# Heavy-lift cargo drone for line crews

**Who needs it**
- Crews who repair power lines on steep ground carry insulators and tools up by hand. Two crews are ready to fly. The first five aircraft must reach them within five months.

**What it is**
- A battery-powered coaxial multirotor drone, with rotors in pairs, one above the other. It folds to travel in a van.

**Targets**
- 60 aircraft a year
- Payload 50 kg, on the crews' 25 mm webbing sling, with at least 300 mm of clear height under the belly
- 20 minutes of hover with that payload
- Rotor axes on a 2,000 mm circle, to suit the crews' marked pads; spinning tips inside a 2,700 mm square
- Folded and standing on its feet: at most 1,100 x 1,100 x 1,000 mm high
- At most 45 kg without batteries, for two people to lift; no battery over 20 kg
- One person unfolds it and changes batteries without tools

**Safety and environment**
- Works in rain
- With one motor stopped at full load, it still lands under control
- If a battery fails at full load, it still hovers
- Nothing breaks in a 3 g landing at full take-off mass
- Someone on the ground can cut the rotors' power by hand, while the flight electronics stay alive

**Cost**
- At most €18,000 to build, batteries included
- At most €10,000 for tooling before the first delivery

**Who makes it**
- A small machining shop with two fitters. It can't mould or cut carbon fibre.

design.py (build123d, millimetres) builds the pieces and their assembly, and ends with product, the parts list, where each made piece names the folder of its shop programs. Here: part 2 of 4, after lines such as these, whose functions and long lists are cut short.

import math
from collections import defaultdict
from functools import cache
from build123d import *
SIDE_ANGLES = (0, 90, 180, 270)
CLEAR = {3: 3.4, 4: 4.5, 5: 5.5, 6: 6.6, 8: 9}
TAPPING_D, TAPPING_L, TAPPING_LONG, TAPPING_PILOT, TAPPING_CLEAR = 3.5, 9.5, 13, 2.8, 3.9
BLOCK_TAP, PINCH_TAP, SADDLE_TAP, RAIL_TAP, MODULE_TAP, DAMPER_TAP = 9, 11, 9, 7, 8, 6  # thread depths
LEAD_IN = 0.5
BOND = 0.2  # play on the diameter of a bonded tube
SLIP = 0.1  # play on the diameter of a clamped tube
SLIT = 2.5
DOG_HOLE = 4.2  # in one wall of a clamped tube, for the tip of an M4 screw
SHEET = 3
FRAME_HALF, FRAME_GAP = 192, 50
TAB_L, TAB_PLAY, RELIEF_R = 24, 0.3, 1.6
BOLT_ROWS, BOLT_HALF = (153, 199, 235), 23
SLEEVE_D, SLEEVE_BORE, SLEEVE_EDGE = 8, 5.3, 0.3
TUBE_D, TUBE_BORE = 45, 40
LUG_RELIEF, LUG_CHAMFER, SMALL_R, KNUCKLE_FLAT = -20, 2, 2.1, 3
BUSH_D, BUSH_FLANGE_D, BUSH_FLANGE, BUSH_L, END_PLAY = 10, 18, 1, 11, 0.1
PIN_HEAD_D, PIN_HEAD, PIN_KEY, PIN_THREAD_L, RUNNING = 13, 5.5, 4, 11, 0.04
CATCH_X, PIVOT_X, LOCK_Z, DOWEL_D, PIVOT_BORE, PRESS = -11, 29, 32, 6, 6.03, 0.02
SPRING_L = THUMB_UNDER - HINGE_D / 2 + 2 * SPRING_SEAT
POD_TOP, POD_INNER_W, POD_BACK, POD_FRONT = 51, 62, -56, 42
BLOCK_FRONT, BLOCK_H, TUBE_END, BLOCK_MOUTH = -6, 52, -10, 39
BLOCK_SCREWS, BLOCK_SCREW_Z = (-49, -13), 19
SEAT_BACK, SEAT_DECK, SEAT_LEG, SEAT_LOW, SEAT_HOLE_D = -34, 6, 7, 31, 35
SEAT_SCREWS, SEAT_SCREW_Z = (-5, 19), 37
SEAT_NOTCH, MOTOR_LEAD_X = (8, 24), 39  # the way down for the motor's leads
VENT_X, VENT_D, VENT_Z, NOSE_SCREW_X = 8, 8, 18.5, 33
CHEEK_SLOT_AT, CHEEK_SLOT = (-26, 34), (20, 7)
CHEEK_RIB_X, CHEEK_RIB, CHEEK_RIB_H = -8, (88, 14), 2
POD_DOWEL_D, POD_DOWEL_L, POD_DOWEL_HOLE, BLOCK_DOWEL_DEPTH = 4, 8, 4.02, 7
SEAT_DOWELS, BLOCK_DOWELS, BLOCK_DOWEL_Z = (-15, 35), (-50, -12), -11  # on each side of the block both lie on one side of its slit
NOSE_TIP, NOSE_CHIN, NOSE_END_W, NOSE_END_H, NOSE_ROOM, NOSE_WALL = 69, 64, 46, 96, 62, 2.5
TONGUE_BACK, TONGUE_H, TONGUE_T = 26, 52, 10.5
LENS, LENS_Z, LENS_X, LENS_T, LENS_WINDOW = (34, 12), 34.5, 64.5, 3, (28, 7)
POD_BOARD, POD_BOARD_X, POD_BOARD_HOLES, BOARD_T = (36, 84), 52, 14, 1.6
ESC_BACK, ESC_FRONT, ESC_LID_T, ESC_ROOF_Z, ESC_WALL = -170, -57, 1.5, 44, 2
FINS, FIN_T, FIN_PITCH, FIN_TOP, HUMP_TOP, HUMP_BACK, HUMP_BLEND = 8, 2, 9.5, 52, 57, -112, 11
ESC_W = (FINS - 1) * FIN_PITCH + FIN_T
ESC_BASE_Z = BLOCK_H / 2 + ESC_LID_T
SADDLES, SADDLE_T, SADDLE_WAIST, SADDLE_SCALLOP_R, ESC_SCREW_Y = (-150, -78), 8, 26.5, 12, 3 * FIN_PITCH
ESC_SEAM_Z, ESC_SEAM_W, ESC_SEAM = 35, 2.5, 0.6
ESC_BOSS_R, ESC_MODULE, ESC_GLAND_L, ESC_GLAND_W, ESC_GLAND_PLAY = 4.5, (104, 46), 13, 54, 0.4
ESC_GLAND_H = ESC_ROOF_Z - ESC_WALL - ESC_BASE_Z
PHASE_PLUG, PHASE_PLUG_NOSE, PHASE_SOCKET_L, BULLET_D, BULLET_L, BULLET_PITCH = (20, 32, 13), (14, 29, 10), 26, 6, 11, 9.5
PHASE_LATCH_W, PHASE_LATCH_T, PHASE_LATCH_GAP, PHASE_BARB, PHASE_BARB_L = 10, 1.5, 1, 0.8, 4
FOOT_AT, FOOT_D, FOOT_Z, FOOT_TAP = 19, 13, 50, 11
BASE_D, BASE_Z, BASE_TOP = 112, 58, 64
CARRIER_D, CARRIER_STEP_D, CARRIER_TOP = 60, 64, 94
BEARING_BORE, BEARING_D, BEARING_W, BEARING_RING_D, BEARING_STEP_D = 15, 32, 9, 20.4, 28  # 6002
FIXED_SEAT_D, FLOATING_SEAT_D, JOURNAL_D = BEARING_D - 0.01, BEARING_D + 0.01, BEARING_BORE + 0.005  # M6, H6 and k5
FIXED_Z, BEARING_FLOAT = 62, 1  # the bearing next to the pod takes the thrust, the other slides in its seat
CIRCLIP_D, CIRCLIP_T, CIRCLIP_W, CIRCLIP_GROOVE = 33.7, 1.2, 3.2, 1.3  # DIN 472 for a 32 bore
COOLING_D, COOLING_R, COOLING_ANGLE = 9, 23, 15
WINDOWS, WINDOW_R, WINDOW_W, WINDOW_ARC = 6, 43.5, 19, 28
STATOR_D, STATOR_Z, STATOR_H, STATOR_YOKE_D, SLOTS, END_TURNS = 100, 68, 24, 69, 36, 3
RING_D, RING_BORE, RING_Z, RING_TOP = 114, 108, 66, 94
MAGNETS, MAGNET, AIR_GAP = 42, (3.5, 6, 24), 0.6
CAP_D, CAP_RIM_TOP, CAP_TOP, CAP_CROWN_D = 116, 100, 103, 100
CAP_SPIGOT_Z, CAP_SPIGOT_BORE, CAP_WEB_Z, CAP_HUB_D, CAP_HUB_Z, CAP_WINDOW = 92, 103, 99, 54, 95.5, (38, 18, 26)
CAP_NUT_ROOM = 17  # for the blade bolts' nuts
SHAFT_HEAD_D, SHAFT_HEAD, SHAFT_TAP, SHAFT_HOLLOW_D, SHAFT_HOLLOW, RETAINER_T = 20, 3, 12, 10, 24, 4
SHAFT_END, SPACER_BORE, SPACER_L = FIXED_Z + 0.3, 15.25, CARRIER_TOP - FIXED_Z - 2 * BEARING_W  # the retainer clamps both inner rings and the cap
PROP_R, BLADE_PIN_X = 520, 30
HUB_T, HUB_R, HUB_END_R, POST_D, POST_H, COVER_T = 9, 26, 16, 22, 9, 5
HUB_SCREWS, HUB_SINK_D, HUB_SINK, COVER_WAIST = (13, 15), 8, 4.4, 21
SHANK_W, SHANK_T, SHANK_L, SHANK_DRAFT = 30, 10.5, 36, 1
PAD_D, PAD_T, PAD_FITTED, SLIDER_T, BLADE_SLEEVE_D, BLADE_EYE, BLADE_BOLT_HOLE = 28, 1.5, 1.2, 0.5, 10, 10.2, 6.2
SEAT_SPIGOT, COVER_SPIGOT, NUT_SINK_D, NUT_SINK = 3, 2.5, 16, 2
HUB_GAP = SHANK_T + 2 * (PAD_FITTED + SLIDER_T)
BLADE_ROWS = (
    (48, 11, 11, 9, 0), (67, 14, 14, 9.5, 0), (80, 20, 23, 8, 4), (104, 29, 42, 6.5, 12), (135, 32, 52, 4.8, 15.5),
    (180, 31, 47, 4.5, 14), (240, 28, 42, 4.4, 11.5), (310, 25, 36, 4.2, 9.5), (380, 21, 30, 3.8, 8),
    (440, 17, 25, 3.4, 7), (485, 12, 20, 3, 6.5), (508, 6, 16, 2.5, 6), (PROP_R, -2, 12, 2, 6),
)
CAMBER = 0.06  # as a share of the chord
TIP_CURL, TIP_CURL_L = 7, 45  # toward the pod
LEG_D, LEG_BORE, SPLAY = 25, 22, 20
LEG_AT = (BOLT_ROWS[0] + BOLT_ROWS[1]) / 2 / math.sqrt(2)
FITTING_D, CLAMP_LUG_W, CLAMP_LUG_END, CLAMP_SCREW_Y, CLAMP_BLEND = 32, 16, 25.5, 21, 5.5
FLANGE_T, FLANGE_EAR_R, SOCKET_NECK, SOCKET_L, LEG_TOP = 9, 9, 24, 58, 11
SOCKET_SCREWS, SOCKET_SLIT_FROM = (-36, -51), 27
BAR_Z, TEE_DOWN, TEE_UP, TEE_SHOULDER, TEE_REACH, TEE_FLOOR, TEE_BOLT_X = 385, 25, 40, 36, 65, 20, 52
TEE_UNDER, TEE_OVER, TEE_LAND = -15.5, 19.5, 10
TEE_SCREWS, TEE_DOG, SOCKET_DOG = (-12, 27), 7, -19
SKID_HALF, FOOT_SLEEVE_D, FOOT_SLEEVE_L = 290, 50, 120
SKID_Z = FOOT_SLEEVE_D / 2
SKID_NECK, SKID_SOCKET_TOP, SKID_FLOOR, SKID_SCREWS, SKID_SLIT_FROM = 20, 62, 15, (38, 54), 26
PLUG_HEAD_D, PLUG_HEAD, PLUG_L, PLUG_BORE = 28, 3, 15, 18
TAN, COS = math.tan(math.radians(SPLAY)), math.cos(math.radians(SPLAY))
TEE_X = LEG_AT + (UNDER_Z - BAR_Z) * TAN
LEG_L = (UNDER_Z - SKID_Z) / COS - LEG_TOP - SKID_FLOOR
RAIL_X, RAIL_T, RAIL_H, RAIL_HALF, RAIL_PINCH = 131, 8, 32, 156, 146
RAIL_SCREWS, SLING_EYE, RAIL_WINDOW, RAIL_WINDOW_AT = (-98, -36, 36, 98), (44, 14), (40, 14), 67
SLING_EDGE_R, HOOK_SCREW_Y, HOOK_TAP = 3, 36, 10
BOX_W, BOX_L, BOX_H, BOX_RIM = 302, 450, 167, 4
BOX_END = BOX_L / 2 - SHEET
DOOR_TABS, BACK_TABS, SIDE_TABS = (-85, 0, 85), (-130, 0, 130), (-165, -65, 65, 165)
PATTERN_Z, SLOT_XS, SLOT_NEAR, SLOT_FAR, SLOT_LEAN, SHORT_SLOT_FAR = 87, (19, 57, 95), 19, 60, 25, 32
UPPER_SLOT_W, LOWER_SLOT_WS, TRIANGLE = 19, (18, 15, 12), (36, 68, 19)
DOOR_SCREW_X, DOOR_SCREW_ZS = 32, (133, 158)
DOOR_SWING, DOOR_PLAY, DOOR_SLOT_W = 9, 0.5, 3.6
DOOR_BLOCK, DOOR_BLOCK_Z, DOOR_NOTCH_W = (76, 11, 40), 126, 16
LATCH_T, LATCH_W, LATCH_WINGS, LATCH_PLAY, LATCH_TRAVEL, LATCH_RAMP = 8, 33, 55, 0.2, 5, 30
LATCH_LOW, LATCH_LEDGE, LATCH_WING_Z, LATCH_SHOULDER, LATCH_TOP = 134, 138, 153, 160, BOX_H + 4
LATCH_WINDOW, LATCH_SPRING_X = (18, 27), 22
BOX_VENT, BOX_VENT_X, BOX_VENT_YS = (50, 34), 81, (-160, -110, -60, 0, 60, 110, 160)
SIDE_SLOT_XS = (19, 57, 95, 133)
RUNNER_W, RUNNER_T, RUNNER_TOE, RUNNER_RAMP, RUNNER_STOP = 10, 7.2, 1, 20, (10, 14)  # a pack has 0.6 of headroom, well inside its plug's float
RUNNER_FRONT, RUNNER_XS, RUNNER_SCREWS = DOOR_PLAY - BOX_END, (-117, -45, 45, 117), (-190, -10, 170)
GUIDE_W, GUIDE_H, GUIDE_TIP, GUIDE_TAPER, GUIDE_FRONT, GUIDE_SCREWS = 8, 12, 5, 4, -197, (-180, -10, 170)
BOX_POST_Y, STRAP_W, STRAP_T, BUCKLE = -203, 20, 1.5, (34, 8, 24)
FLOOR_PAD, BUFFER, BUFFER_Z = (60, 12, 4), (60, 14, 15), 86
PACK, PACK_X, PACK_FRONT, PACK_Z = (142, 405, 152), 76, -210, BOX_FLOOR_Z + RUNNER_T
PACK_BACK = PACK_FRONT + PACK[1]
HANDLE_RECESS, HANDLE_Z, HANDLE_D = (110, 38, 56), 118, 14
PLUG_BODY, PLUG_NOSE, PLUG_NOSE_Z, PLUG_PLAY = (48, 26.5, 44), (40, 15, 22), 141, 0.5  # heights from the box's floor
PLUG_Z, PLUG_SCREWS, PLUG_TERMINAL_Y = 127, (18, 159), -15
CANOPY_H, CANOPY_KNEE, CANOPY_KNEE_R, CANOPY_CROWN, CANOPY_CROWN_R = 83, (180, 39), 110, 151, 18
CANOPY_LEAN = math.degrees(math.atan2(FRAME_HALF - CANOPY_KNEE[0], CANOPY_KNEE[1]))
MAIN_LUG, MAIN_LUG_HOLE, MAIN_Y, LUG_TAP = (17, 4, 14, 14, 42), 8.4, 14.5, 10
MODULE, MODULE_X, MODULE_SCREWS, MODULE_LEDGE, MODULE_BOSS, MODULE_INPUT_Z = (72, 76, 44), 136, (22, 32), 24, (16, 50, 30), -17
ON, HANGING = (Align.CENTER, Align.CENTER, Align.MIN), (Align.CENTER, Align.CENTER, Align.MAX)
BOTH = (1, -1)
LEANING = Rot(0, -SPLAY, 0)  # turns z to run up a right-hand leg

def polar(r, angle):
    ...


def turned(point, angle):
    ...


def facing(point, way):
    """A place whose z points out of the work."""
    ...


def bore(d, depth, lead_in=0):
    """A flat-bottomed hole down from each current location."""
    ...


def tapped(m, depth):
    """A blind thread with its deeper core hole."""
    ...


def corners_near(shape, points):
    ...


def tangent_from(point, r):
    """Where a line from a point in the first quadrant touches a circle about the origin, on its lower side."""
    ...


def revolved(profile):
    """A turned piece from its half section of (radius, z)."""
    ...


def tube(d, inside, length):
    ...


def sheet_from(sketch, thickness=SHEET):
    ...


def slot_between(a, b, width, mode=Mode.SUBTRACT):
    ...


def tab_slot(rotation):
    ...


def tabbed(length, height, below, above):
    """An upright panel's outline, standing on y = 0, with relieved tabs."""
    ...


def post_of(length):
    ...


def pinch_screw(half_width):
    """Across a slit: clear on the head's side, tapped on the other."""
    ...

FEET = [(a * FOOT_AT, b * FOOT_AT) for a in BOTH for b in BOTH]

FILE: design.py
@cache
def make_motor_seat():
    with BuildPart() as seat:
        with BuildSketch(Plane.YZ.offset(SEAT_BACK)):
            with Locations((0, SEAT_LOW)):
                Rectangle(POD_INNER_W, POD_TOP - SEAT_LOW, align=(Align.CENTER, Align.MIN))
                Rectangle(POD_INNER_W - 2 * SEAT_LEG, POD_TOP - SEAT_DECK - SEAT_LOW, align=(Align.CENTER, Align.MIN), mode=Mode.SUBTRACT)
        extrude(amount=POD_FRONT - SEAT_BACK)
        with BuildSketch(Plane.XY.offset(POD_TOP)):
            with Locations((POD_FRONT, 0)):
                RectangleRounded(2 * SEAT_NOTCH[0], SEAT_NOTCH[1], 5.5)
        extrude(amount=-SEAT_DECK, mode=Mode.SUBTRACT)
        with Locations((0, 0, POD_TOP)):
            bore(SEAT_HOLE_D, SEAT_DECK)
            with Locations(*FEET):
                bore(CLEAR[5], SEAT_DECK)
                bore(FOOT_D + BOND, POD_TOP - FOOT_Z)  # locates the motor's feet
        with Locations(*[facing((x, POD_INNER_W / 2, SEAT_SCREW_Z), (0, 1, 0)) for x in SEAT_SCREWS]):
            bore(4, POD_INNER_W)
        with Locations(*[facing((x, POD_INNER_W / 2, SEAT_SCREW_Z), (0, 1, 0)) for x in SEAT_DOWELS]):
            bore(POD_DOWEL_D - PRESS, POD_INNER_W)
    return seat.part


@cache
def make_pod_cheek():
    """Two dowels to the block and two to each motor seat locate the motors and carry thrust and hub moments; the screws only hold the cheek on."""
    with BuildSketch() as cheek:
        with Locations((POD_BACK, 0)):
            Rectangle(POD_FRONT - POD_BACK, 2 * POD_TOP, align=(Align.MIN, Align.CENTER))
        fillet(cheek.vertices().group_by(Axis.X)[0], 4)
        for s in BOTH:
            with Locations(*[(x, s * BLOCK_SCREW_Z) for x in BLOCK_SCREWS], *[(x, s * SEAT_SCREW_Z) for x in SEAT_SCREWS]):
                Circle(CLEAR[4] / 2, mode=Mode.SUBTRACT)
            with Locations((VENT_X, s * VENT_Z)):
                Circle(VENT_D / 2, mode=Mode.SUBTRACT)
            with Locations((NOSE_SCREW_X, s * VENT_Z)):
                Circle(TAPPING_CLEAR / 2, mode=Mode.SUBTRACT)
            with Locations((CHEEK_SLOT_AT[0], s * CHEEK_SLOT_AT[1])):
                SlotOverall(*CHEEK_SLOT, rotation=90, mode=Mode.SUBTRACT)
        with Locations(*[(x, s * SEAT_SCREW_Z) for x in SEAT_DOWELS for s in BOTH], *[(x, -BLOCK_DOWEL_Z) for x in BLOCK_DOWELS]):
            Circle(POD_DOWEL_HOLE / 2, mode=Mode.SUBTRACT)
    with BuildPart() as ribbed:
        extrude(cheek.sketch, amount=SHEET, dir=(0, 0, 1))
        with BuildSketch(Plane.XY.offset(SHEET)):
            with Locations((CHEEK_RIB_X, 0)):
                SlotOverall(*CHEEK_RIB)
        extrude(amount=CHEEK_RIB_H)
    return ribbed.part


def nose_plan(inset, tip):
    wide, narrow = POD_INNER_W / 2 + SHEET - inset, NOSE_END_W / 2 - inset
    with BuildSketch() as plan:
        Polygon((POD_FRONT, -wide), (POD_FRONT + 12, -wide), (tip, -narrow), (tip, narrow), (POD_FRONT + 12, wide), (POD_FRONT, wide), align=None)
        fillet(corners_near(plan, [(POD_FRONT + 12, s * wide) for s in BOTH]), 12 - inset)
    return plan.sketch


@cache
def make_pod_nose():
    outer, inner = nose_plan(0, NOSE_TIP + 1), nose_plan(NOSE_WALL, NOSE_TIP - 0.5)
    with BuildPart() as room:
        extrude(inner, amount=NOSE_END_H / 2 - NOSE_WALL, both=True)
        split(bisect_by=Plane.YZ.offset(NOSE_ROOM), keep=Keep.BOTTOM)
    with BuildPart() as nose:
        extrude(outer, amount=POD_TOP, both=True)
        with BuildSketch(Plane.XZ) as side:
            with BuildLine():
                Polyline((NOSE_CHIN, NOSE_END_H / 2), (POD_FRONT, POD_TOP), (POD_FRONT, -POD_TOP), (NOSE_CHIN, -NOSE_END_H / 2))
                ThreePointArc((NOSE_CHIN, -NOSE_END_H / 2), (NOSE_TIP, 0), (NOSE_CHIN, NOSE_END_H / 2))
            make_face()
            fillet(corners_near(side, [(NOSE_CHIN, s * NOSE_END_H / 2) for s in BOTH]), 4)
        extrude(amount=POD_INNER_W, both=True, mode=Mode.INTERSECT)
        add(room.part, mode=Mode.SUBTRACT)
        for s in BOTH:
            with Locations((TONGUE_BACK, s * (POD_INNER_W - TONGUE_T) / 2, 0)):
                Box(POD_FRONT - TONGUE_BACK, TONGUE_T, TONGUE_H, align=(Align.MIN, Align.CENTER, Align.CENTER))
            with Locations((POD_FRONT, s * (POD_INNER_W - TONGUE_T + 2) / 2, 0)):
                Box(5, TONGUE_T + 2, TONGUE_H, align=(Align.MIN, Align.CENTER, Align.CENTER))
            with Locations(*[facing((NOSE_SCREW_X, s * POD_INNER_W / 2, b * VENT_Z), (0, s, 0)) for b in BOTH]):
                bore(TAPPING_PILOT, TONGUE_T)
            with Locations(facing((POD_BOARD_X + BOARD_T, 0, s * POD_BOARD_HOLES), (-1, 0, 0))):
                Cylinder(4, NOSE_ROOM + 1 - POD_BOARD_X - BOARD_T, align=HANGING)
                bore(TAPPING_PILOT, TAPPING_L)
        for x, size in ((LENS_X, (LENS[0] + 0.4, LENS[1] + 0.4)), (NOSE_ROOM - 1, LENS_WINDOW)):
            with BuildSketch(Plane.YZ.offset(x)):
                with Locations((0, LENS_Z), (0, -LENS_Z)):
                    SlotOverall(*size)
            extrude(amount=NOSE_TIP - x, mode=Mode.SUBTRACT)
    return nose.part


@cache
def make_lens():
    with BuildSketch() as lens:
        SlotOverall(*LENS)
    return sheet_from(lens.sketch, LENS_T)


@cache
def make_pod_board():
    with BuildSketch() as board:
        RectangleRounded(*POD_BOARD, 3)
        with Locations((0, POD_BOARD_HOLES), (0, -POD_BOARD_HOLES)):
            Circle(TAPPING_CLEAR / 2, mode=Mode.SUBTRACT)
    return sheet_from(board.sketch, BOARD_T)


# ================================================================ speed controller, in the pod frame
ESC_L, ESC_MIDDLE = ESC_FRONT - ESC_BACK, (ESC_FRONT + ESC_BACK) / 2
ESC_SCREWS = [(x, s * ESC_SCREW_Y) for x in SADDLES for s in BOTH]
ESC_MODULE_FRONT = ESC_FRONT - ESC_WALL - 2


@cache
def make_controller_case():
    with BuildPart() as case:
        with BuildSketch(Plane.XZ) as side:
            Polygon((ESC_BACK, ESC_BASE_Z), (ESC_FRONT, ESC_BASE_Z), (ESC_FRONT, FIN_TOP), (ESC_FRONT - 20, FIN_TOP), (ESC_FRONT - 28, HUMP_TOP), (HUMP_BACK, HUMP_TOP),
                    (HUMP_BACK - 12, FIN_TOP), (ESC_BACK + 5, FIN_TOP), (ESC_BACK, ESC_ROOF_Z + 1), align=None)
            fillet([v for v in side.vertices() if v.Y >= FIN_TOP and ESC_BACK + 5 < v.X < ESC_FRONT], HUMP_BLEND)
        extrude(amount=ESC_W / 2, both=True)
        with Locations((ESC_MIDDLE, 0, ESC_ROOF_Z)):
            with GridLocations(0, FIN_PITCH, 1, FINS - 1):
                Box(ESC_L, FIN_PITCH - FIN_T, HUMP_TOP, align=ON, mode=Mode.SUBTRACT)
        with BuildSketch(Plane.XY.offset(ESC_BASE_Z)) as room:
            with Locations((ESC_MIDDLE, 0)):
                Rectangle(ESC_L - 2 * ESC_WALL, ESC_W - 2 * ESC_WALL)
            with Locations(*[(x, y + math.copysign(ESC_BOSS_R, y)) for x, y in ESC_SCREWS]):
                SlotCenterToCenter(2 * ESC_BOSS_R, 2 * ESC_BOSS_R, rotation=90, mode=Mode.SUBTRACT)
            fillet([v for v in room.vertices() if abs(v.Y) > ESC_W / 2 - ESC_WALL - 0.01], 3.2)
        extrude(amount=ESC_ROOF_Z - ESC_WALL - ESC_BASE_Z, mode=Mode.SUBTRACT)
        with Locations(*[(x, y, ESC_ROOF_Z) for x, y in ESC_SCREWS]):
            bore(CLEAR[4], ESC_ROOF_Z)
        with Locations((ESC_FRONT, 0, ESC_BASE_Z)):
            Box(2 * ESC_WALL, ESC_GLAND_W + ESC_GLAND_PLAY, ESC_GLAND_H, align=ON, mode=Mode.SUBTRACT)  # open toward the lid, so the gland drops in with its leads on
        with Locations(*[(ESC_MIDDLE, s * ESC_W / 2, ESC_SEAM_Z) for s in BOTH]):
            Box(ESC_L, 2 * ESC_SEAM, ESC_SEAM_W, mode=Mode.SUBTRACT)
    return case.part


@cache
def make_controller_lid():
    with BuildSketch() as lid:
        with Locations((ESC_MIDDLE, 0)):
            RectangleRounded(ESC_L, ESC_W, 1)
        with Locations(*ESC_SCREWS):
            Circle(CLEAR[4] / 2, mode=Mode.SUBTRACT)
    return sheet_from(lid.sketch, ESC_LID_T)


@cache
def make_esc_module():
    """Heat spreader, transistor rows, board, capacitors and the rubber gland that its leads are moulded in, with a gap for the phase socket, hanging from the case's roof"""
    length, width = ESC_MODULE
    with BuildPart() as module:
        with Locations((ESC_MODULE_FRONT - length / 2, 0, ESC_ROOF_Z - ESC_WALL)):
            Box(length, width, 1, align=HANGING)
            with Locations((0, 0, -1)):
                with GridLocations(14, 22, 6, 2):
                    Box(10, 12, 2, align=HANGING)
            with Locations((0, 0, -3)):
                Box(length, width, BOARD_T, align=HANGING)
        with Locations((ESC_FRONT, 0, ESC_BASE_Z + ESC_GLAND_H / 2)):
            Box(ESC_GLAND_L, ESC_GLAND_W, ESC_GLAND_H - ESC_GLAND_PLAY, align=(Align.MAX, Align.CENTER, Align.CENTER))
            Box(ESC_GLAND_L, PHASE_PLUG[1], ESC_GLAND_H, align=(Align.MAX, Align.CENTER, Align.CENTER), mode=Mode.SUBTRACT)
        with Locations((ESC_MODULE_FRONT - length + 16, 0, ESC_BASE_Z + 5.2)):
            with GridLocations(0, 11, 1, 4):
                Cylinder(4.5, 28, rotation=(0, 90, 0))
    return module.part


def phase_nose():
    """Two cut corners key it"""
    with BuildSketch() as nose:
        Rectangle(*PHASE_PLUG_NOSE[1:])
        chamfer(nose.vertices().group_by(Axis.Y)[-1], 2)
    return Plane.YZ * nose.sketch


def bullets():
    with BuildSketch() as poles:
        with GridLocations(BULLET_PITCH, 0, 3, 1):
            Circle(BULLET_D / 2)
    return poles.sketch


@cache
def make_phase_socket():
    """Soldered on the controller's board and potted in its gland; from the middle of its mouth, with a barb on top for the plug's latch."""
    nose, top, depth = phase_nose(), PHASE_PLUG[2] / 2, PHASE_PLUG_NOSE[0] + LEAD_IN
    with BuildPart() as socket:
        Box(PHASE_SOCKET_L, *PHASE_PLUG[1:], align=(Align.MAX, Align.CENTER, Align.CENTER))
        extrude(nose, amount=depth, dir=(-1, 0, 0), mode=Mode.SUBTRACT)
        with BuildSketch(Plane.YZ.offset(-depth)):
            add(bullets())
        extrude(amount=BULLET_L)
        with BuildSketch(Plane.XZ):
            Polygon((-PHASE_BARB_L, top), (0, top), (-PHASE_BARB_L, top + PHASE_BARB), align=None)
        extrude(amount=PHASE_LATCH_W / 2, both=True)
    return socket.part


@cache
def make_phase_plug():
    """On the motor's leads. A finger lifts the tip of its latch."""
    nose, top, hook = phase_nose(), PHASE_PLUG[2] / 2, -PHASE_BARB_L - END_PLAY
    under, root, tip, tooth = top + PHASE_LATCH_GAP, PHASE_PLUG[0] - PHASE_BARB_L, hook - PHASE_BARB_L, top + PHASE_LATCH_GAP - PHASE_BARB
    with BuildPart() as plug:
        Box(*PHASE_PLUG, align=(Align.MIN, Align.CENTER, Align.CENTER))
        extrude(nose, amount=PHASE_PLUG_NOSE[0], dir=(-1, 0, 0))
        with BuildSketch(Plane.YZ.offset(-PHASE_PLUG_NOSE[0])):
            add(bullets())
        extrude(amount=BULLET_L, mode=Mode.SUBTRACT)
        with BuildSketch(Plane.XZ):
            Polygon((PHASE_PLUG[0], top), (PHASE_PLUG[0], under + PHASE_LATCH_T), (tip, under + PHASE_LATCH_T), (tip, under), (hook, tooth), (hook, under), (root, under), (root, top), align=None)
        extrude(amount=PHASE_LATCH_W / 2, both=True)
    return plug.part


@cache
def make_controller_saddle():
    with BuildPart() as saddle:
        with BuildSketch():
            RectangleRounded(ESC_W, BLOCK_H, 2)
            Circle((TUBE_D + BOND) / 2, mode=Mode.SUBTRACT)
            with PolarLocations(SADDLE_WAIST + SADDLE_SCALLOP_R, 2):
                Circle(SADDLE_SCALLOP_R, mode=Mode.SUBTRACT)
        extrude(amount=SADDLE_T / 2, both=True)
        with Locations(*[facing((a * ESC_SCREW_Y, b * BLOCK_H / 2, 0), (0, b, 0)) for a in BOTH for b in BOTH]):
            tapped(4, SADDLE_TAP)
    return saddle.part


# ================================================================ motor, in the pod frame
COOLING_HOLES = [polar(COOLING_R, a + s * COOLING_ANGLE) for a in SIDE_ANGLES for s in BOTH]
HUB_HOLES = [(a * HUB_SCREWS[0], b * HUB_SCREWS[1]) for a in BOTH for b in BOTH]


def ring_of_windows(r, width, arc):
    with BuildSketch() as windows:
        with PolarLocations(0, WINDOWS):
            SlotArc(Edge.make_three_point_arc(*(polar(r, a) for a in (-arc / 2, 0, arc / 2))), width)
    return windows.sketch


BASE_PROFILE = [(BASE_D / 2 - 1, BASE_Z), (BASE_D / 2, BASE_Z + 1), (BASE_D / 2, BASE_TOP), (CARRIER_STEP_D / 2, BASE_TOP), (CARRIER_STEP_D / 2, STATOR_Z),
                (CARRIER_D / 2 - 0.03, STATOR_Z), (CARRIER_D / 2 - 0.03, CARRIER_TOP - 1), (CARRIER_D / 2 - 1, CARRIER_TOP)]


@cache
def make_motor_base():
    windows = ring_of_windows(WINDOW_R, WINDOW_W, WINDOW_ARC)
    with BuildPart() as base:
        with BuildSketch(Plane.XZ):
            Polygon((0, BASE_Z), *BASE_PROFILE, (0, CARRIER_TOP), align=None)
        revolve(axis=Axis.Z)
        with Locations((0, 0, CARRIER_TOP)):
            bore(FLOATING_SEAT_D, BEARING_W + BEARING_FLOAT, LEAD_IN)
            bore(BEARING_STEP_D, CARRIER_TOP - BASE_Z)
        with Locations(Pos(0, 0, BASE_Z) * Rot(180, 0, 0)):
            bore(FIXED_SEAT_D, FIXED_Z + BEARING_W - BASE_Z, LEAD_IN)
        with Locations((0, 0, FIXED_Z)):
            bore(CIRCLIP_D, CIRCLIP_GROOVE)
        with Locations(*[Pos(x, y, FOOT_Z) * Rot(180, 0, 0) for x, y in FEET]):
            Cylinder(FOOT_D / 2, BASE_Z - FOOT_Z, align=HANGING)
            tapped(5, FOOT_TAP)
        with Locations(*[(x, y, CARRIER_TOP) for x, y in COOLING_HOLES]):
            bore(COOLING_D, CARRIER_TOP - BASE_Z)
        extrude(Pos(0, 0, BASE_Z) * windows, amount=BASE_TOP - BASE_Z, dir=(0, 0, 1), mode=Mode.SUBTRACT)
    return base.part


@cache
def make_stator():
    """Laminated yoke with 36 wound teeth"""
    tooth_l = (STATOR_D - STATOR_YOKE_D) / 2
    with BuildPart() as stator:
        with BuildSketch(Plane.XY.offset(STATOR_Z)):
            Circle(STATOR_YOKE_D / 2)
            with PolarLocations(STATOR_YOKE_D / 2 - 1, SLOTS):
                Rectangle(tooth_l + 2, 4, align=(Align.MIN, Align.CENTER))
            Circle(STATOR_D / 2, mode=Mode.INTERSECT)
            Circle(CARRIER_D / 2, mode=Mode.SUBTRACT)
        extrude(amount=STATOR_H)
        with BuildSketch(Plane.XY.offset(STATOR_Z - END_TURNS)):
            with PolarLocations(STATOR_YOKE_D / 2 + 0.5, SLOTS):
                Polygon((0, -2.8), (tooth_l - 2, -3.8), (tooth_l - 2, 3.8), (0, 2.8), align=None)
        extrude(amount=STATOR_H + 2 * END_TURNS)
    return stator.part


@cache
def make_magnet_ring():
    with BuildPart() as ring:
        with BuildSketch(Plane.XY.offset(RING_Z)):
            Circle(RING_D / 2)
            Circle(RING_BORE / 2, mode=Mode.SUBTRACT)
        extrude(amount=RING_TOP - RING_Z)
        with Locations((0, 0, CAP_SPIGOT_Z - 0.2)):
            with PolarLocations(STATOR_D / 2 + AIR_GAP, MAGNETS):
                Box(*MAGNET, align=(Align.MIN, Align.CENTER, Align.MAX))
    return ring.part


CAP_PROFILE = [(BEARING_BORE / 2 - PRESS, CARRIER_TOP), (SHAFT_HEAD_D / 2, CARRIER_TOP), (SHAFT_HEAD_D / 2, CAP_HUB_Z), (CAP_HUB_D / 2, CAP_HUB_Z), (CAP_HUB_D / 2, CAP_WEB_Z), (CAP_SPIGOT_BORE / 2, CAP_WEB_Z),
               (CAP_SPIGOT_BORE / 2, CAP_SPIGOT_Z), (RING_BORE / 2 - 0.5, CAP_SPIGOT_Z), (RING_BORE / 2 - 0.03, CAP_SPIGOT_Z + 0.5), (RING_BORE / 2 - 0.03, RING_TOP), (CAP_D / 2, RING_TOP), (CAP_D / 2, CAP_RIM_TOP),
               (CAP_CROWN_D / 2, CAP_TOP), (BEARING_BORE / 2 + LEAD_IN, CAP_TOP), (BEARING_BORE / 2 - PRESS, CAP_TOP - LEAD_IN)]


@cache
def make_rotor_cap():
    windows = ring_of_windows(*CAP_WINDOW)
    with BuildPart() as cap:
        with BuildSketch(Plane.XZ):
            Polygon(*CAP_PROFILE, align=None)
        revolve(axis=Axis.Z)
        extrude(Pos(0, 0, CAP_WEB_Z) * windows, amount=CAP_TOP - CAP_WEB_Z, dir=(0, 0, 1), mode=Mode.SUBTRACT)
        with Locations(*[(x, y, CAP_TOP) for x, y in HUB_HOLES]):
            bore(4, CAP_TOP - CAP_HUB_Z)
        with Locations(*[(s * BLADE_PIN_X, 0, CAP_TOP) for s in BOTH]):
            bore(CAP_NUT_ROOM, CAP_TOP - CAP_HUB_Z)
    return cap.part


SHAFT_TOP, SHAFT_PILOT_R = CAP_TOP + SHAFT_HEAD, (SHAFT_HEAD_D - RUNNING) / 2
SHAFT_PROFILE = [(JOURNAL_D / 2 - 0.3, SHAFT_END), (JOURNAL_D / 2, SHAFT_END + 1), (JOURNAL_D / 2, CAP_TOP), (SHAFT_PILOT_R, CAP_TOP), (SHAFT_PILOT_R, SHAFT_TOP - LEAD_IN), (SHAFT_PILOT_R - LEAD_IN, SHAFT_TOP)]


@cache
def make_motor_shaft():
    with BuildPart() as shaft:
        with BuildSketch(Plane.XZ):
            Polygon((0, SHAFT_END), *SHAFT_PROFILE, (0, SHAFT_TOP), align=None)
        revolve(axis=Axis.Z)
        with Locations(Pos(0, 0, SHAFT_END) * Rot(180, 0, 0)):
            tapped(6, SHAFT_TAP)
        with Locations((0, 0, SHAFT_TOP)):
            bore(SHAFT_HOLLOW_D, SHAFT_HOLLOW)
    return shaft.part


@cache
def make_shaft_retainer():
    return tube(SHAFT_HEAD_D, CLEAR[6], RETAINER_T)


@cache
def make_bearing_spacer():
    return tube(SHAFT_HEAD_D, SPACER_BORE, SPACER_L)


@cache
def make_bearing_inner():
    return tube(BEARING_RING_D, BEARING_BORE, BEARING_W)


@cache
def make_bearing_outer():
    with BuildPart() as ring:
        Cylinder(BEARING_D / 2, BEARING_W, align=ON)
        with Locations(Pos(0, 0, BEARING_W), Rot(180, 0, 0)):
            bore(BEARING_STEP_D - 1.4, 0.3)
        Hole(BEARING_RING_D / 2 + 0.1)
    return ring.part


@cache
def make_circlip():
    """As it sits in its groove."""
    r = CIRCLIP_D / 2
    eyes = [polar(r - 3, s * 20) for s in BOTH]
    with BuildSketch() as clip:
        Circle(r)
        with Locations((0.6, 0)):
            Circle(r - CIRCLIP_W + 0.6, mode=Mode.SUBTRACT)
        with Locations(*eyes):
            Circle(2.5)
            Circle(1.25, mode=Mode.SUBTRACT)
        Rectangle(2 * r, 6, align=(Align.MIN, Align.CENTER), mode=Mode.SUBTRACT)
    return sheet_from(clip.sketch, CIRCLIP_T)


# ================================================================ propeller
@cache
def make_hub_seat():
    """Stands on z = 0."""
    lean = math.degrees(math.acos((HUB_R - HUB_END_R) / BLADE_PIN_X))
    (x0, y0), (x1, y1) = polar(HUB_R, lean), polar(HUB_END_R, lean)
    flank = [(x0, y0), (BLADE_PIN_X + x1, y1)]
    with BuildPart() as seat:
        with BuildSketch():
            Circle(HUB_R)
            with PolarLocations(BLADE_PIN_X, 2):
                Circle(HUB_END_R)
            with PolarLocations(0, 2):
                Polygon(*[(x, -y) for x, y in flank], *flank[::-1], align=None)
        extrude(amount=HUB_T)
        Cylinder(POST_D / 2, HUB_T + POST_H, align=ON)
        with Locations(Rot(180, 0, 0)):
            bore(SHAFT_HEAD_D, SHAFT_HEAD + LEAD_IN, LEAD_IN)
            with PolarLocations(BLADE_PIN_X, 2):
                bore(NUT_SINK_D, NUT_SINK)
        with Locations((0, 0, HUB_T)):
            with Locations(*HUB_HOLES):
                bore(CLEAR[4], HUB_T)
                bore(HUB_SINK_D, HUB_SINK)
            with PolarLocations(BLADE_PIN_X, 2):
                bore(BLADE_BOLT_HOLE, HUB_T)
                bore(BLADE_SLEEVE_D, SEAT_SPIGOT, SLEEVE_EDGE)
    return seat.part


@cache
def make_hub_cover():
    """Waisted, so that the four screws to the motor go in past it."""
    with BuildSketch() as cover:
        SlotCenterToCenter(2 * BLADE_PIN_X, 2 * HUB_END_R)
        with Locations(*[(0, s * HUB_END_R) for s in BOTH]):
            SlotCenterToCenter(2 * HUB_SCREWS[0], 2 * HUB_END_R - COVER_WAIST, mode=Mode.SUBTRACT)
        with PolarLocations(BLADE_PIN_X, 2):
            Circle(BLADE_BOLT_HOLE / 2, mode=Mode.SUBTRACT)
    with BuildPart() as plate:
        extrude(cover.sketch, amount=COVER_T, dir=(0, 0, 1))
        with Locations(Rot(180, 0, 0)):
            with PolarLocations(BLADE_PIN_X, 2):
                bore(BLADE_SLEEVE_D, COVER_SPIGOT, SLEEVE_EDGE)
    return plate.part


BLADE_SLEEVE_R, BLADE_SLEEVE_L = (BLADE_SLEEVE_D - RUNNING) / 2, SEAT_SPIGOT + HUB_GAP + COVER_SPIGOT


@cache
def make_blade_sleeve():
    """Its ends stand in bored seats of hub and cover and take the blade's pull, 3.9 kN at top speed; the bolt and its locknut only clamp"""
    with BuildPart() as sleeve:
        Cylinder(BLADE_SLEEVE_R, BLADE_SLEEVE_L, align=ON)
        chamfer(sleeve.edges().filter_by(GeomType.CIRCLE), SLEEVE_EDGE)
        Hole(BLADE_BOLT_HOLE / 2)
    return sleeve.part

@cache
def make_blade_pad():
    return tube(PAD_D, BLADE_EYE, PAD_T)


@cache
def make_blade_washer():
    """Lets the blade slide on its pads, so that spin draws it straight."""
    return tube(PAD_D, BLADE_EYE, SLIDER_T)


def aerofoil(r, ahead, behind, thickness, angle, curl):
    """The section at radius r, with its leading edge toward +y; it fades to an oval where the blade angle runs out at the root."""
    shaped, chord, rise = math.tanh(angle / 5), ahead + behind, curl * max(0, 1 - (PROP_R - r) / TIP_CURL_L) ** 2

    def spot(turn):
        c, s = polar(1, turn)
        mean = rise + chord / 2 * c * math.tan(math.radians(angle)) + CAMBER * chord * shaped**2 * (s * s - 0.6)
        return Vector(r - BLADE_PIN_X, (ahead - behind + chord * c) / 2, mean + thickness / 2 * s * (1 + 0.45 * shaped * c) / (1 + 0.08 * shaped))

    sides = [range(start, start + 181, 15) for start in (0, 180)]
    return Face(Wire([Edge.make_spline([spot(t) for t in side], [spot(t + 0.5) - spot(t - 0.5) for t in (side[0], side[-1])], parameters=list(side), scale=False) for side in sides]))


def faired(rows, count):
    """Rows at even steps of their first value, on cubics that pass through the given ones without overshoot."""
    spans = [b[0] - a[0] for a, b in zip(rows, rows[1:])]
    rates = [[(v - u) / h for u, v in zip(a, b)] for a, b, h in zip(rows, rows[1:], spans)]
    slopes = [rates[0], *([2 * p * q / (p + q) if p * q > 0 else 0 for p, q in zip(a, b)] for a, b in zip(rates, rates[1:])), rates[-1]]
    for i in range(count + 1):
        x = rows[0][0] + i * sum(spans) / count
        k = sum(row[0] < x for row in rows[1:-1])
        t, h = (x - rows[k][0]) / spans[k], spans[k]
        yield [(1 + 2 * t) * (1 - t) ** 2 * a + t * (1 - t) ** 2 * h * p + t * t * (3 - 2 * t) * b + t * t * (t - 1) * h * q for a, b, p, q in zip(rows[k], rows[k + 1], slopes[k], slopes[k + 1])]


def folding_blade(curl):
    """Turns anticlockwise; the pivot is its z axis. The root is solid, round a steel bush that is moulded in."""
    with BuildPart() as whole:
        loft([aerofoil(*row, curl) for row in faired(BLADE_ROWS, 40)])
        with BuildSketch():
            with BuildLine():
                Polyline((0, -SHANK_W / 2), (SHANK_L, -SHANK_W / 2), (SHANK_L, SHANK_W / 2), (0, SHANK_W / 2))
                ThreePointArc((0, SHANK_W / 2), (-SHANK_W / 2, 0), (0, -SHANK_W / 2))
            make_face()
        extrude(amount=SHANK_T / 2, both=True, taper=SHANK_DRAFT)
        Cylinder(BLADE_EYE / 2, SHANK_T, mode=Mode.SUBTRACT)
    return whole.part


@cache
def make_upper_blade():
    return folding_blade(-TIP_CURL)


@cache
def make_lower_blade():
    other_hand = folding_blade(TIP_CURL)
    with BuildPart() as lower:
        mirror(other_hand, about=Plane.XZ)
    return lower.part


# ================================================================ landing gear
def clamp_section(squared=False):
    """Round a leg, with the lug for its pinch screws toward +y; squared toward -x where a crossbar joins."""
    with BuildSketch() as section:
        Circle(FITTING_D / 2)
        if squared:
            Rectangle(FITTING_D / 2, FITTING_D, align=(Align.MAX, Align.CENTER))
        Rectangle(CLAMP_LUG_W, CLAMP_LUG_END, align=(Align.CENTER, Align.MIN))
        fillet(corners_near(section, [(s * CLAMP_LUG_W / 2, FITTING_D / 2 - 2) for s in BOTH]), CLAMP_BLEND)
    return section.sketch


def clamp_slit(start, end):
    """From the lug's end into the bore, between two heights on the leg's axis."""
    with BuildSketch(Plane.XZ) as slit:
        with Locations((0, (start + end) / 2)):
            SlotOverall(abs(end - start), SLIT, rotation=90)
    return slit.sketch


def clamp_screws(heights, frame=Location()):
    return [frame * facing((CLAMP_LUG_W / 2, CLAMP_SCREW_Y, z), (1, 0, 0)) for z in heights]


def leg_dog(height, frame):
    """Opposite the lug: its tip stands in a hole of the leg, locates the fitting and carries the load if the clamp slips."""
    return frame * facing((0, -FITTING_D / 2, height), (0, -1, 0))


FLANGE_BOLT_R = BOLT_HALF * math.sqrt(2)
FLANGE_BOLTS = [polar(FLANGE_BOLT_R, a) for a in SIDE_ANGLES]
on_leg = lambda x, z: turned((x, z), SPLAY)


@cache
def make_leg_socket():
    """From where the leg's axis meets the lower plate."""
    section, slit, r = clamp_section(), clamp_slit(-SOCKET_SLIT_FROM, -SOCKET_L - 5), FITTING_D / 2
    with BuildPart() as socket:
        with BuildSketch(Plane.XZ) as neck:
            Polygon(on_leg(-r, -SOCKET_NECK), on_leg(r, -SOCKET_NECK), (r / COS, 0), (-r / COS, 0), align=None)
            Rectangle(2 * FLANGE_BOLT_R, FLANGE_T, align=(Align.CENTER, Align.MAX))
            fillet(corners_near(neck, [(s * r / COS + FLANGE_T * TAN, -FLANGE_T) for s in BOTH]), CLAMP_BLEND)
        extrude(amount=r, both=True)
        with BuildSketch():
            RectangleRounded(2 * (BOLT_HALF + FLANGE_EAR_R), 2 * (BOLT_HALF + FLANGE_EAR_R), FLANGE_EAR_R, rotation=45)
        extrude(amount=-FLANGE_T)
        with BuildSketch():
            RectangleRounded(2 * (BOLT_HALF + FLANGE_EAR_R), 2 * (BOLT_HALF + FLANGE_EAR_R), FLANGE_EAR_R, rotation=45)
        extrude(amount=-SOCKET_L, mode=Mode.INTERSECT)
        extrude(LEANING * Pos(0, 0, -SOCKET_L) * section, amount=SOCKET_L - SOCKET_NECK)
        extrude(LEANING * slit, amount=CLAMP_LUG_END, dir=(0, 1, 0), mode=Mode.SUBTRACT)
        with Locations(LEANING * facing((0, 0, -SOCKET_L), (0, 0, -1))):
            bore(LEG_D + SLIP, SOCKET_L - LEG_TOP, LEAD_IN)
        with Locations(*clamp_screws(SOCKET_SCREWS, LEANING)):
            pinch_screw(CLAMP_LUG_W / 2)
        with Locations(leg_dog(SOCKET_DOG, LEANING)):
            bore(4, r)
        with Locations(*FLANGE_BOLTS):
            bore(5, FLANGE_T + 3)
    return socket.part


@cache
def make_bar_tee():
    """From where the leg's and the crossbar's axes cross; the crossbar leaves toward -x."""
    section, slit, r = clamp_section(True), clamp_slit(-TEE_DOWN - 5, TEE_UP + 5), FITTING_D / 2
    with BuildPart() as tee:
        extrude(LEANING * Pos(0, 0, -TEE_DOWN) * section, amount=TEE_DOWN + TEE_UP)
        with BuildSketch(Plane.XZ) as core:
            Polygon(on_leg(-r, -TEE_DOWN), on_leg(0, -TEE_DOWN), on_leg(0, TEE_UP), on_leg(-r, TEE_UP), align=None)
            with Locations((-TEE_SHOULDER, TEE_UNDER)):
                Rectangle(TEE_SHOULDER - r / 2, TEE_OVER - TEE_UNDER, align=Align.MIN)
            fillet(corners_near(core, [(-r / COS - z * TAN, z) for z in (TEE_UNDER, TEE_OVER)]), CLAMP_BLEND)
        extrude(amount=r, both=True)
        with BuildSketch(Plane.YZ.offset(-TEE_REACH)):
            Circle(r)
            y, z = tangent_from((TEE_LAND / 2, TEE_OVER), r)
            Polygon((y, z), (TEE_LAND / 2, TEE_OVER), (-TEE_LAND / 2, TEE_OVER), (-y, z), align=None)
            with Locations((0, TEE_UNDER)):
                Rectangle(FITTING_D, r, align=(Align.CENTER, Align.MAX), mode=Mode.SUBTRACT)
        extrude(amount=TEE_REACH - TEE_SHOULDER)
        extrude(LEANING * slit, amount=CLAMP_LUG_END, dir=(0, 1, 0), mode=Mode.SUBTRACT)
        with Locations(LEANING * Pos(0, 0, TEE_UP), LEANING * facing((0, 0, -TEE_DOWN), (0, 0, -1))):
            bore(LEG_D + SLIP, TEE_UP + TEE_DOWN, LEAD_IN)
        with Locations(facing((-TEE_REACH, 0, 0), (-1, 0, 0))):
            bore(LEG_D + BOND, TEE_REACH - TEE_FLOOR, LEAD_IN)
        with Locations(*clamp_screws(TEE_SCREWS, LEANING)):
            pinch_screw(CLAMP_LUG_W / 2)
        with Locations(leg_dog(TEE_DOG, LEANING)):
            bore(4, r)
        with Locations((-TEE_BOLT_X, 0, TEE_OVER)):
            bore(CLEAR[4], TEE_OVER + r)
    return tee.part


@cache
def make_skid_tee():
    """From the skid's axis, which is y; z runs up the leg."""
    section, slit, r = clamp_section(), clamp_slit(SKID_SLIT_FROM, SKID_SOCKET_TOP + 5), FITTING_D / 2
    with BuildPart() as tee:
        with BuildSketch(Plane.XZ):
            Circle(r)
            Rectangle(FITTING_D, SKID_NECK, align=(Align.CENTER, Align.MIN))
        extrude(amount=CLAMP_LUG_END, both=True)
        extrude(Pos(0, 0, SKID_NECK) * section, amount=SKID_SOCKET_TOP - SKID_NECK)
        extrude(slit, amount=CLAMP_LUG_END, dir=(0, 1, 0), mode=Mode.SUBTRACT)
        with Locations((0, 0, SKID_SOCKET_TOP)):
            bore(LEG_D + SLIP, SKID_SOCKET_TOP - SKID_FLOOR, LEAD_IN)
        with Locations(*[facing((0, s * CLAMP_LUG_END, 0), (0, s, 0)) for s in BOTH]):
            bore(LEG_D + BOND, 2 * CLAMP_LUG_END, LEAD_IN)
        with Locations(*clamp_screws(SKID_SCREWS)):
            pinch_screw(CLAMP_LUG_W / 2)
    return tee.part


@cache
def make_leg_tube():
    dogs = (LEG_L + LEG_TOP + SOCKET_DOG, (BAR_Z - SKID_Z) / COS - SKID_FLOOR + TEE_DOG)
    with BuildPart() as leg:
        with BuildSketch():
            Circle(LEG_D / 2)
            Circle(LEG_BORE / 2, mode=Mode.SUBTRACT)
        extrude(amount=LEG_L)
        with Locations(*[leg_dog(z, Location()) for z in dogs]):
            bore(DOG_HOLE, FITTING_D / 2)
    return leg.part


@cache
def make_skid_tube():
    return tube(LEG_D, LEG_BORE, 2 * SKID_HALF)


@cache
def make_crossbar():
    with BuildPart() as bar:
        with BuildSketch(Plane.YZ):
            Circle(LEG_D / 2)
            Circle(LEG_BORE / 2, mode=Mode.SUBTRACT)
        extrude(amount=TEE_X - TEE_FLOOR, both=True)
        with PolarLocations(TEE_X - TEE_BOLT_X, 2):
            Hole(CLEAR[4] / 2)
    return bar.part


@cache
def make_foot():
    return tube(FOOT_SLEEVE_D, LEG_D, FOOT_SLEEVE_L)


PLUG_R = (LEG_BORE - BOND) / 2
PLUG_PROFILE = [(PLUG_R - LEAD_IN, -PLUG_L), (PLUG_R, LEAD_IN - PLUG_L), (PLUG_R, 0), (PLUG_HEAD_D / 2, 0), (PLUG_HEAD_D / 2, PLUG_HEAD - 1), (PLUG_HEAD_D / 2 - 1, PLUG_HEAD)]


@cache
def make_skid_plug():
    return revolved([(0, 0), (PLUG_BORE / 2, 0), (PLUG_BORE / 2, -PLUG_L), *PLUG_PROFILE, (0, PLUG_HEAD)])


# ================================================================ battery box
@cache
def make_cargo_rail():
    """Clamps on both crossbars and carries the box. The cargo sling lies in its rounded middle eye; a release hook or a winch screws on below."""
    with BuildPart() as rail:
        with BuildSketch():
            RectangleRounded(2 * RAIL_HALF, RAIL_H, 3)
            SlotOverall(*SLING_EYE, mode=Mode.SUBTRACT)
            with PolarLocations(RAIL_WINDOW_AT, 2):
                SlotOverall(*RAIL_WINDOW, mode=Mode.SUBTRACT)
            with PolarLocations(LEG_AT, 2):
                Circle((LEG_D + SLIP) / 2, mode=Mode.SUBTRACT)
                Rectangle(RAIL_HALF, SLIT, align=(Align.MIN, Align.CENTER), mode=Mode.SUBTRACT)
        extrude(amount=RAIL_T / 2, both=True)
        fillet([edge for face in rail.faces().filter_by(Plane.XY) for edge in min(face.inner_wires(), key=lambda wire: wire.distance_to((0, 0, 0))).edges()], SLING_EDGE_R)
        with Locations(*[facing((s * RAIL_PINCH, RAIL_H / 2, 0), (0, 1, 0)) for s in BOTH]):
            pinch_screw(RAIL_H / 2)
        with Locations(*[facing((x, RAIL_H / 2, 0), (0, 1, 0)) for x in RAIL_SCREWS]):
            tapped(4, RAIL_TAP)
        with Locations(*[facing((s * HOOK_SCREW_Y, -RAIL_H / 2, 0), (0, -1, 0)) for s in BOTH]):
            tapped(4, HOOK_TAP)
    return rail.part


RUNNER_HOLES = [(x, y) for x in RUNNER_XS for y in RUNNER_SCREWS]
GUIDE_HOLES = [(0, y) for y in GUIDE_SCREWS]


def box_deck(back_tabs):
    with BuildSketch() as deck:
        RectangleRounded(BOX_W + 2 * BOX_RIM, BOX_L + 2 * BOX_RIM, BOX_RIM)
        with Locations(*[(s * (BOX_W - SHEET) / 2, y) for y in SIDE_TABS for s in BOTH]):
            tab_slot(90)
        with Locations(*[(x, BOX_END + SHEET / 2) for x in back_tabs]):
            tab_slot(0)
        with Locations(*[(s * BOX_VENT_X, y) for s in BOTH for y in BOX_VENT_YS]):
            SlotOverall(*BOX_VENT, mode=Mode.SUBTRACT)
        with Locations(*RUNNER_HOLES, (0, BOX_POST_Y)):
            Circle(CLEAR[4] / 2, mode=Mode.SUBTRACT)
    return deck.sketch


@cache
def make_box_floor():
    with BuildSketch() as floor:
        add(box_deck(DOOR_TABS))
        with Locations(*[(x, (DOOR_SLOT_W - BOX_L) / 2 - END_PLAY) for x in DOOR_TABS]):
            SlotCenterToCenter(TAB_L + TAB_PLAY, DOOR_SLOT_W, mode=Mode.SUBTRACT)  # the door's tabs tilt in them
        with Locations(*[(s * RAIL_X, y) for y in (*RAIL_SCREWS, RAIL_PINCH, -RAIL_PINCH) for s in BOTH], *GUIDE_HOLES):
            Circle(CLEAR[4] / 2, mode=Mode.SUBTRACT)
    return sheet_from(floor.sketch)


@cache
def make_box_lid():
    with BuildSketch() as lid:
        add(box_deck(BACK_TABS))
        with Locations(*[(x, -BOX_L / 2 - BOX_RIM) for x in DOOR_TABS[::2]]):
            RectangleRounded(TAB_L + 4, 2 * (BOX_RIM + SHEET) + TAB_PLAY, RELIEF_R, mode=Mode.SUBTRACT)
        with Locations((0, -BOX_END)):
            RectangleRounded(TAB_L + 4, LATCH_T + 4 * LATCH_PLAY, RELIEF_R, align=(Align.CENTER, Align.MIN), mode=Mode.SUBTRACT)
        with Locations(*[(s * PACK_X, BOX_END - PLUG_BODY[1] / 2) for s in BOTH]):
            RectangleRounded(PLUG_BODY[0] + 2, PLUG_BODY[1] + 2, RELIEF_R, mode=Mode.SUBTRACT)
    return sheet_from(lid.sketch)


@cache
def make_box_side():
    with BuildSketch() as side:
        add(tabbed(BOX_L - 2 * SHEET, BOX_H, SIDE_TABS, SIDE_TABS))
        for x in SIDE_SLOT_XS:
            for a in BOTH:
                for b in BOTH:
                    slot_between((a * x, PATTERN_Z + b * SLOT_NEAR), (a * (x + SLOT_LEAN), PATTERN_Z + b * SLOT_FAR), UPPER_SLOT_W)
        with Locations(*[(s * (PACK_FRONT - (SHEET + TAB_PLAY) / 2), PATTERN_Z) for s in BOTH]):
            SlotCenterToCenter(STRAP_W + TAB_PLAY, SHEET + TAB_PLAY, rotation=90, mode=Mode.SUBTRACT)  # for the packs' strap
    return sheet_from(side.sketch)


@cache
def make_box_post():
    """Between the packs, right behind the door's bolt: it ties the lid to the floor that the door stands on, so the lid can't lift off the bolt"""
    return post_of(BOX_H)


@cache
def make_pack_strap():
    """Through both side walls and across the packs' fronts, behind the door: it holds them on their plugs even with the door off"""
    with BuildPart() as strap:
        with BuildSketch():
            RectangleRounded(BOX_W + 2 * STRAP_T, 2 * (STRAP_T - PACK_FRONT), STRAP_T)
            Rectangle(BOX_W, -2 * PACK_FRONT, mode=Mode.SUBTRACT)
        extrude(amount=STRAP_W / 2, both=True)
        with Locations((0, PACK_FRONT, 0)):
            Box(*BUCKLE, align=(Align.CENTER, Align.MAX, Align.CENTER))
    return strap.part


DOOR_SCREWS = [(s * DOOR_SCREW_X, z) for z in DOOR_SCREW_ZS for s in BOTH]
PLUG_HOLES = [(a * PACK_X + b * PLUG_SCREWS[0], PLUG_SCREWS[1]) for a in BOTH for b in BOTH]


def box_end(height, upper_tabs, screws):
    apex, base, half = TRIANGLE
    with BuildSketch() as triangles:
        for b in BOTH:
            Polygon(*[(x, PATTERN_Z + b * z) for x, z in ((0, apex), (half, base), (-half, base))][::b], align=None)
        fillet(triangles.vertices(), 4)
    with BuildSketch() as end:
        add(tabbed(BOX_W, height, DOOR_TABS, upper_tabs))
        add(triangles.sketch, mode=Mode.SUBTRACT)
        for a in BOTH:
            for x, lower_w in zip(SLOT_XS, LOWER_SLOT_WS):
                far = SHORT_SLOT_FAR if x == SLOT_XS[0] else SLOT_FAR
                lean = SLOT_LEAN * (far - SLOT_NEAR) / (SLOT_FAR - SLOT_NEAR)
                slot_between((a * x, PATTERN_Z + SLOT_NEAR), (a * (x + lean), PATTERN_Z + far), UPPER_SLOT_W)
                slot_between((a * x, PATTERN_Z - SLOT_NEAR), (a * (x + SLOT_LEAN), PATTERN_Z - SLOT_FAR), lower_w)
        with Locations(*screws):
            Circle(CLEAR[4] / 2, mode=Mode.SUBTRACT)
    return sheet_from(end.sketch)


@cache
def make_box_door():
    """Stands on its lower tabs; its sprung bolt shoots into the lid."""
    return box_end(BOX_H - DOOR_PLAY, DOOR_TABS[::2], DOOR_SCREWS)


@cache
def make_box_back():
    """Carries both packs' plugs."""
    return box_end(BOX_H, BACK_TABS, PLUG_HOLES)


def latch_outline(play, low, wing_low, top):
    """The bolt, or its pocket: a body, two wings over the springs, and the tongue."""
    side = [(LATCH_W / 2 + play, low), (LATCH_W / 2 + play, wing_low), (LATCH_WINGS / 2 + play, wing_low), (LATCH_WINGS / 2 + play, LATCH_SHOULDER), (TAB_L / 2 + play, LATCH_SHOULDER), (TAB_L / 2 + play, top)]
    with BuildSketch() as outline:
        Polygon(*side, *[(-x, z) for x, z in side[::-1]], align=None)
        fillet([v for v in outline.vertices() if v.Y < top], SMALL_R)
    return outline.sketch


def finger_way(widths, low):
    """Behind the door's upper triangle."""
    side = [(widths[0] / 2, low), (widths[1] / 2, PATTERN_Z + TRIANGLE[1])]
    with BuildSketch() as way_in:
        Polygon(*side, *[(-x, z) for x, z in side[::-1]], align=None)
        fillet(way_in.vertices(), SMALL_R)
    return way_in.sketch


@cache
def make_door_block():
    """In the door's coordinates, behind it. It guides the bolt and is the packs' stop toward the front"""
    width, thickness, height = DOOR_BLOCK
    pocket = latch_outline(LATCH_PLAY, LATCH_LOW - LATCH_TRAVEL, LATCH_WING_Z - SPRING_L, LATCH_TOP)
    notch = finger_way((DOOR_NOTCH_W, 2 * TRIANGLE[2]), DOOR_BLOCK_Z - LATCH_TRAVEL)
    with BuildPart() as block:
        with BuildSketch():
            with Locations((0, DOOR_BLOCK_Z)):
                RectangleRounded(width, height, 2, align=(Align.CENTER, Align.MIN))
            add(notch, mode=Mode.SUBTRACT)
            with Locations(*DOOR_SCREWS):
                Circle(2, mode=Mode.SUBTRACT)
        extrude(amount=-thickness)
        extrude(pocket, amount=LATCH_T + LATCH_PLAY, dir=(0, 0, -1), mode=Mode.SUBTRACT)
    return block.part


@cache
def make_door_bolt():
    """In the door's coordinates. A finger through the triangle presses its ledge down; the lid pushes its ramp down as the door shuts"""
    outline, window = latch_outline(0, LATCH_LOW, LATCH_WING_Z, LATCH_TOP), finger_way(LATCH_WINDOW, LATCH_LEDGE)
    with BuildPart() as bolt:
        with BuildSketch(Plane.XY.offset(-LATCH_PLAY / 2)):
            add(outline)
            add(window, mode=Mode.SUBTRACT)
        extrude(amount=-LATCH_T)
        inner_edge = bolt.edges().filter_by(Axis.X).group_by(Axis.Y)[-1].sort_by(Axis.Z)[0]
        chamfer(inner_edge, LATCH_T - 1, angle=LATCH_RAMP, reference=bolt.faces().sort_by(Axis.Y)[-1])
    return bolt.part


@cache
def make_pack_runner():
    """Lies on its side, with x as the box's y: a ramp from the door's sill, and a stop for the pack at the far end."""
    ramp, end = (RUNNER_T - RUNNER_TOE) / math.tan(math.radians(RUNNER_RAMP)), PACK_BACK + RUNNER_STOP[0]
    with BuildPart() as runner:
        with BuildSketch() as side:
            Polygon((RUNNER_FRONT, 0), (end, 0), (end, RUNNER_STOP[1]), (PACK_BACK, RUNNER_STOP[1]), (PACK_BACK, RUNNER_T), (RUNNER_FRONT + ramp, RUNNER_T), (RUNNER_FRONT, RUNNER_TOE), align=None)
            fillet(corners_near(side, [(PACK_BACK, RUNNER_T)]), SMALL_R)
        extrude(amount=RUNNER_W)
        with Locations(*[facing((y, 0, RUNNER_W / 2), (0, -1, 0)) for y in RUNNER_SCREWS]):
            bore(4, RUNNER_T)
    return runner.part


@cache
def make_pack_guide():
    """On the floor between the packs, behind the post."""
    side = [(GUIDE_TIP / 2, GUIDE_FRONT), (GUIDE_W / 2, GUIDE_FRONT + GUIDE_TAPER), (GUIDE_W / 2, PACK_BACK)]
    with BuildSketch() as guide:
        Polygon(*side, *[(-x, y) for x, y in side[::-1]], align=None)
        with Locations(*GUIDE_HOLES):
            Circle(2, mode=Mode.SUBTRACT)
    return sheet_from(guide.sketch, GUIDE_H)


@cache
def make_pack_buffer():
    """Foam on the door, squeezed by 30% on the strap: it keeps a pack against its stops, and the door from rattling."""
    with BuildSketch() as buffer:
        RectangleRounded(*BUFFER[:2], 3)
    return sheet_from(buffer.sketch, BUFFER[2])


@cache
def make_floor_pad():
    """Carries the floor's middle on a crossbar."""
    with BuildSketch() as pad:
        RectangleRounded(*FLOOR_PAD[:2], 3)
    return sheet_from(pad.sketch, FLOOR_PAD[2])


@cache
def make_battery_pack():
    """From the middle of its front's lower edge: a sunk handle in front, the socket at the back"""
    from_front = (Align.CENTER, Align.MIN, Align.CENTER)
    with BuildPart() as pack:
        Box(*PACK, align=(Align.CENTER, Align.MIN, Align.MIN))
        chamfer(pack.faces().sort_by(Axis.Y)[-1].edges(), 3)
        fillet(pack.faces().sort_by(Axis.Y)[0].edges(), 3)
        with Locations((0, 0, HANDLE_Z)):
            Box(*HANDLE_RECESS, align=from_front, mode=Mode.SUBTRACT)
            Cylinder(HANDLE_D / 2, HANDLE_RECESS[0], rotation=(0, 90, 0), align=(Align.CENTER, Align.MIN, Align.CENTER))
        with BuildSketch(Plane.XZ.offset(-PACK[1])):
            with Locations((0, PLUG_NOSE_Z - RUNNER_T)):
                RectangleRounded(PLUG_NOSE[0] + PLUG_PLAY, PLUG_NOSE[2] + PLUG_PLAY, 6)
        extrude(amount=PLUG_NOSE[1], mode=Mode.SUBTRACT)
    return pack.part


# A pair of terminals lies about z, with x toward its leads: an M8 thread for each pole, and an M4 between them for the cover.
TERMINAL_PAIR = ((MAIN_Y, 8, LUG_TAP), (-MAIN_Y, 8, LUG_TAP), (0, 4, MODULE_TAP))
PLUG_TERMINALS = Pos(0, PLUG_TERMINAL_Y, PLUG_Z + PLUG_BODY[2]) * Rot(0, 0, -90)
MODULE_INPUTS = Pos(0, 0, MODULE_INPUT_Z) * Rot(0, 90, 0)


def terminal_pair(at):
    for y, m, depth in TERMINAL_PAIR:
        with Locations(at * Pos(0, y)):
            bore(m, depth)


@cache
def make_pack_plug():
    """From the box's back, at its floor. The nose floats by 2 mm and finds the pack's socket; the head, with the leads' terminals, stands through the lid"""
    with BuildPart() as plug:
        with Locations((0, 0, PLUG_Z)):
            Box(*PLUG_BODY, align=(Align.CENTER, Align.MAX, Align.MIN))
        with BuildSketch(Plane.XZ.offset(PLUG_BODY[1])):
            with Locations((0, PLUG_NOSE_Z)):
                RectangleRounded(PLUG_NOSE[0], PLUG_NOSE[2], 6)
        extrude(amount=PLUG_NOSE[1])
        chamfer(plug.faces().sort_by(Axis.Y)[0].edges(), 3)
        with Locations(*[facing((s * PLUG_SCREWS[0], 0, PLUG_SCREWS[1]), (0, 1, 0)) for s in BOTH]):
            bore(4, MODULE_TAP)
        terminal_pair(PLUG_TERMINALS)
    return plug.part


# ================================================================ canopy
def canopy_profile(inset, skirt):
    """Across the canopy, inset from its outside and run on below the rim by more than skirt."""
    knee_x, knee_z = CANOPY_KNEE
    low = (FRAME_HALF + (skirt + CANOPY_KNEE[1]) * math.tan(math.radians(CANOPY_LEAN)), -skirt - CANOPY_KNEE[1])
    side = [low, (knee_x, knee_z), (CANOPY_CROWN, CANOPY_H)]
    with BuildSketch(Plane.XZ) as profile:
        Polygon(*side, *[(-x, z) for x, z in side[::-1]], align=None)
        fillet(corners_near(profile, [(s * knee_x, knee_z) for s in BOTH]), CANOPY_KNEE_R)
        fillet(corners_near(profile, [(s * CANOPY_CROWN, CANOPY_H) for s in BOTH]), CANOPY_CROWN_R)
        if inset:
            offset(amount=-inset, mode=Mode.REPLACE)
    return profile.sketch
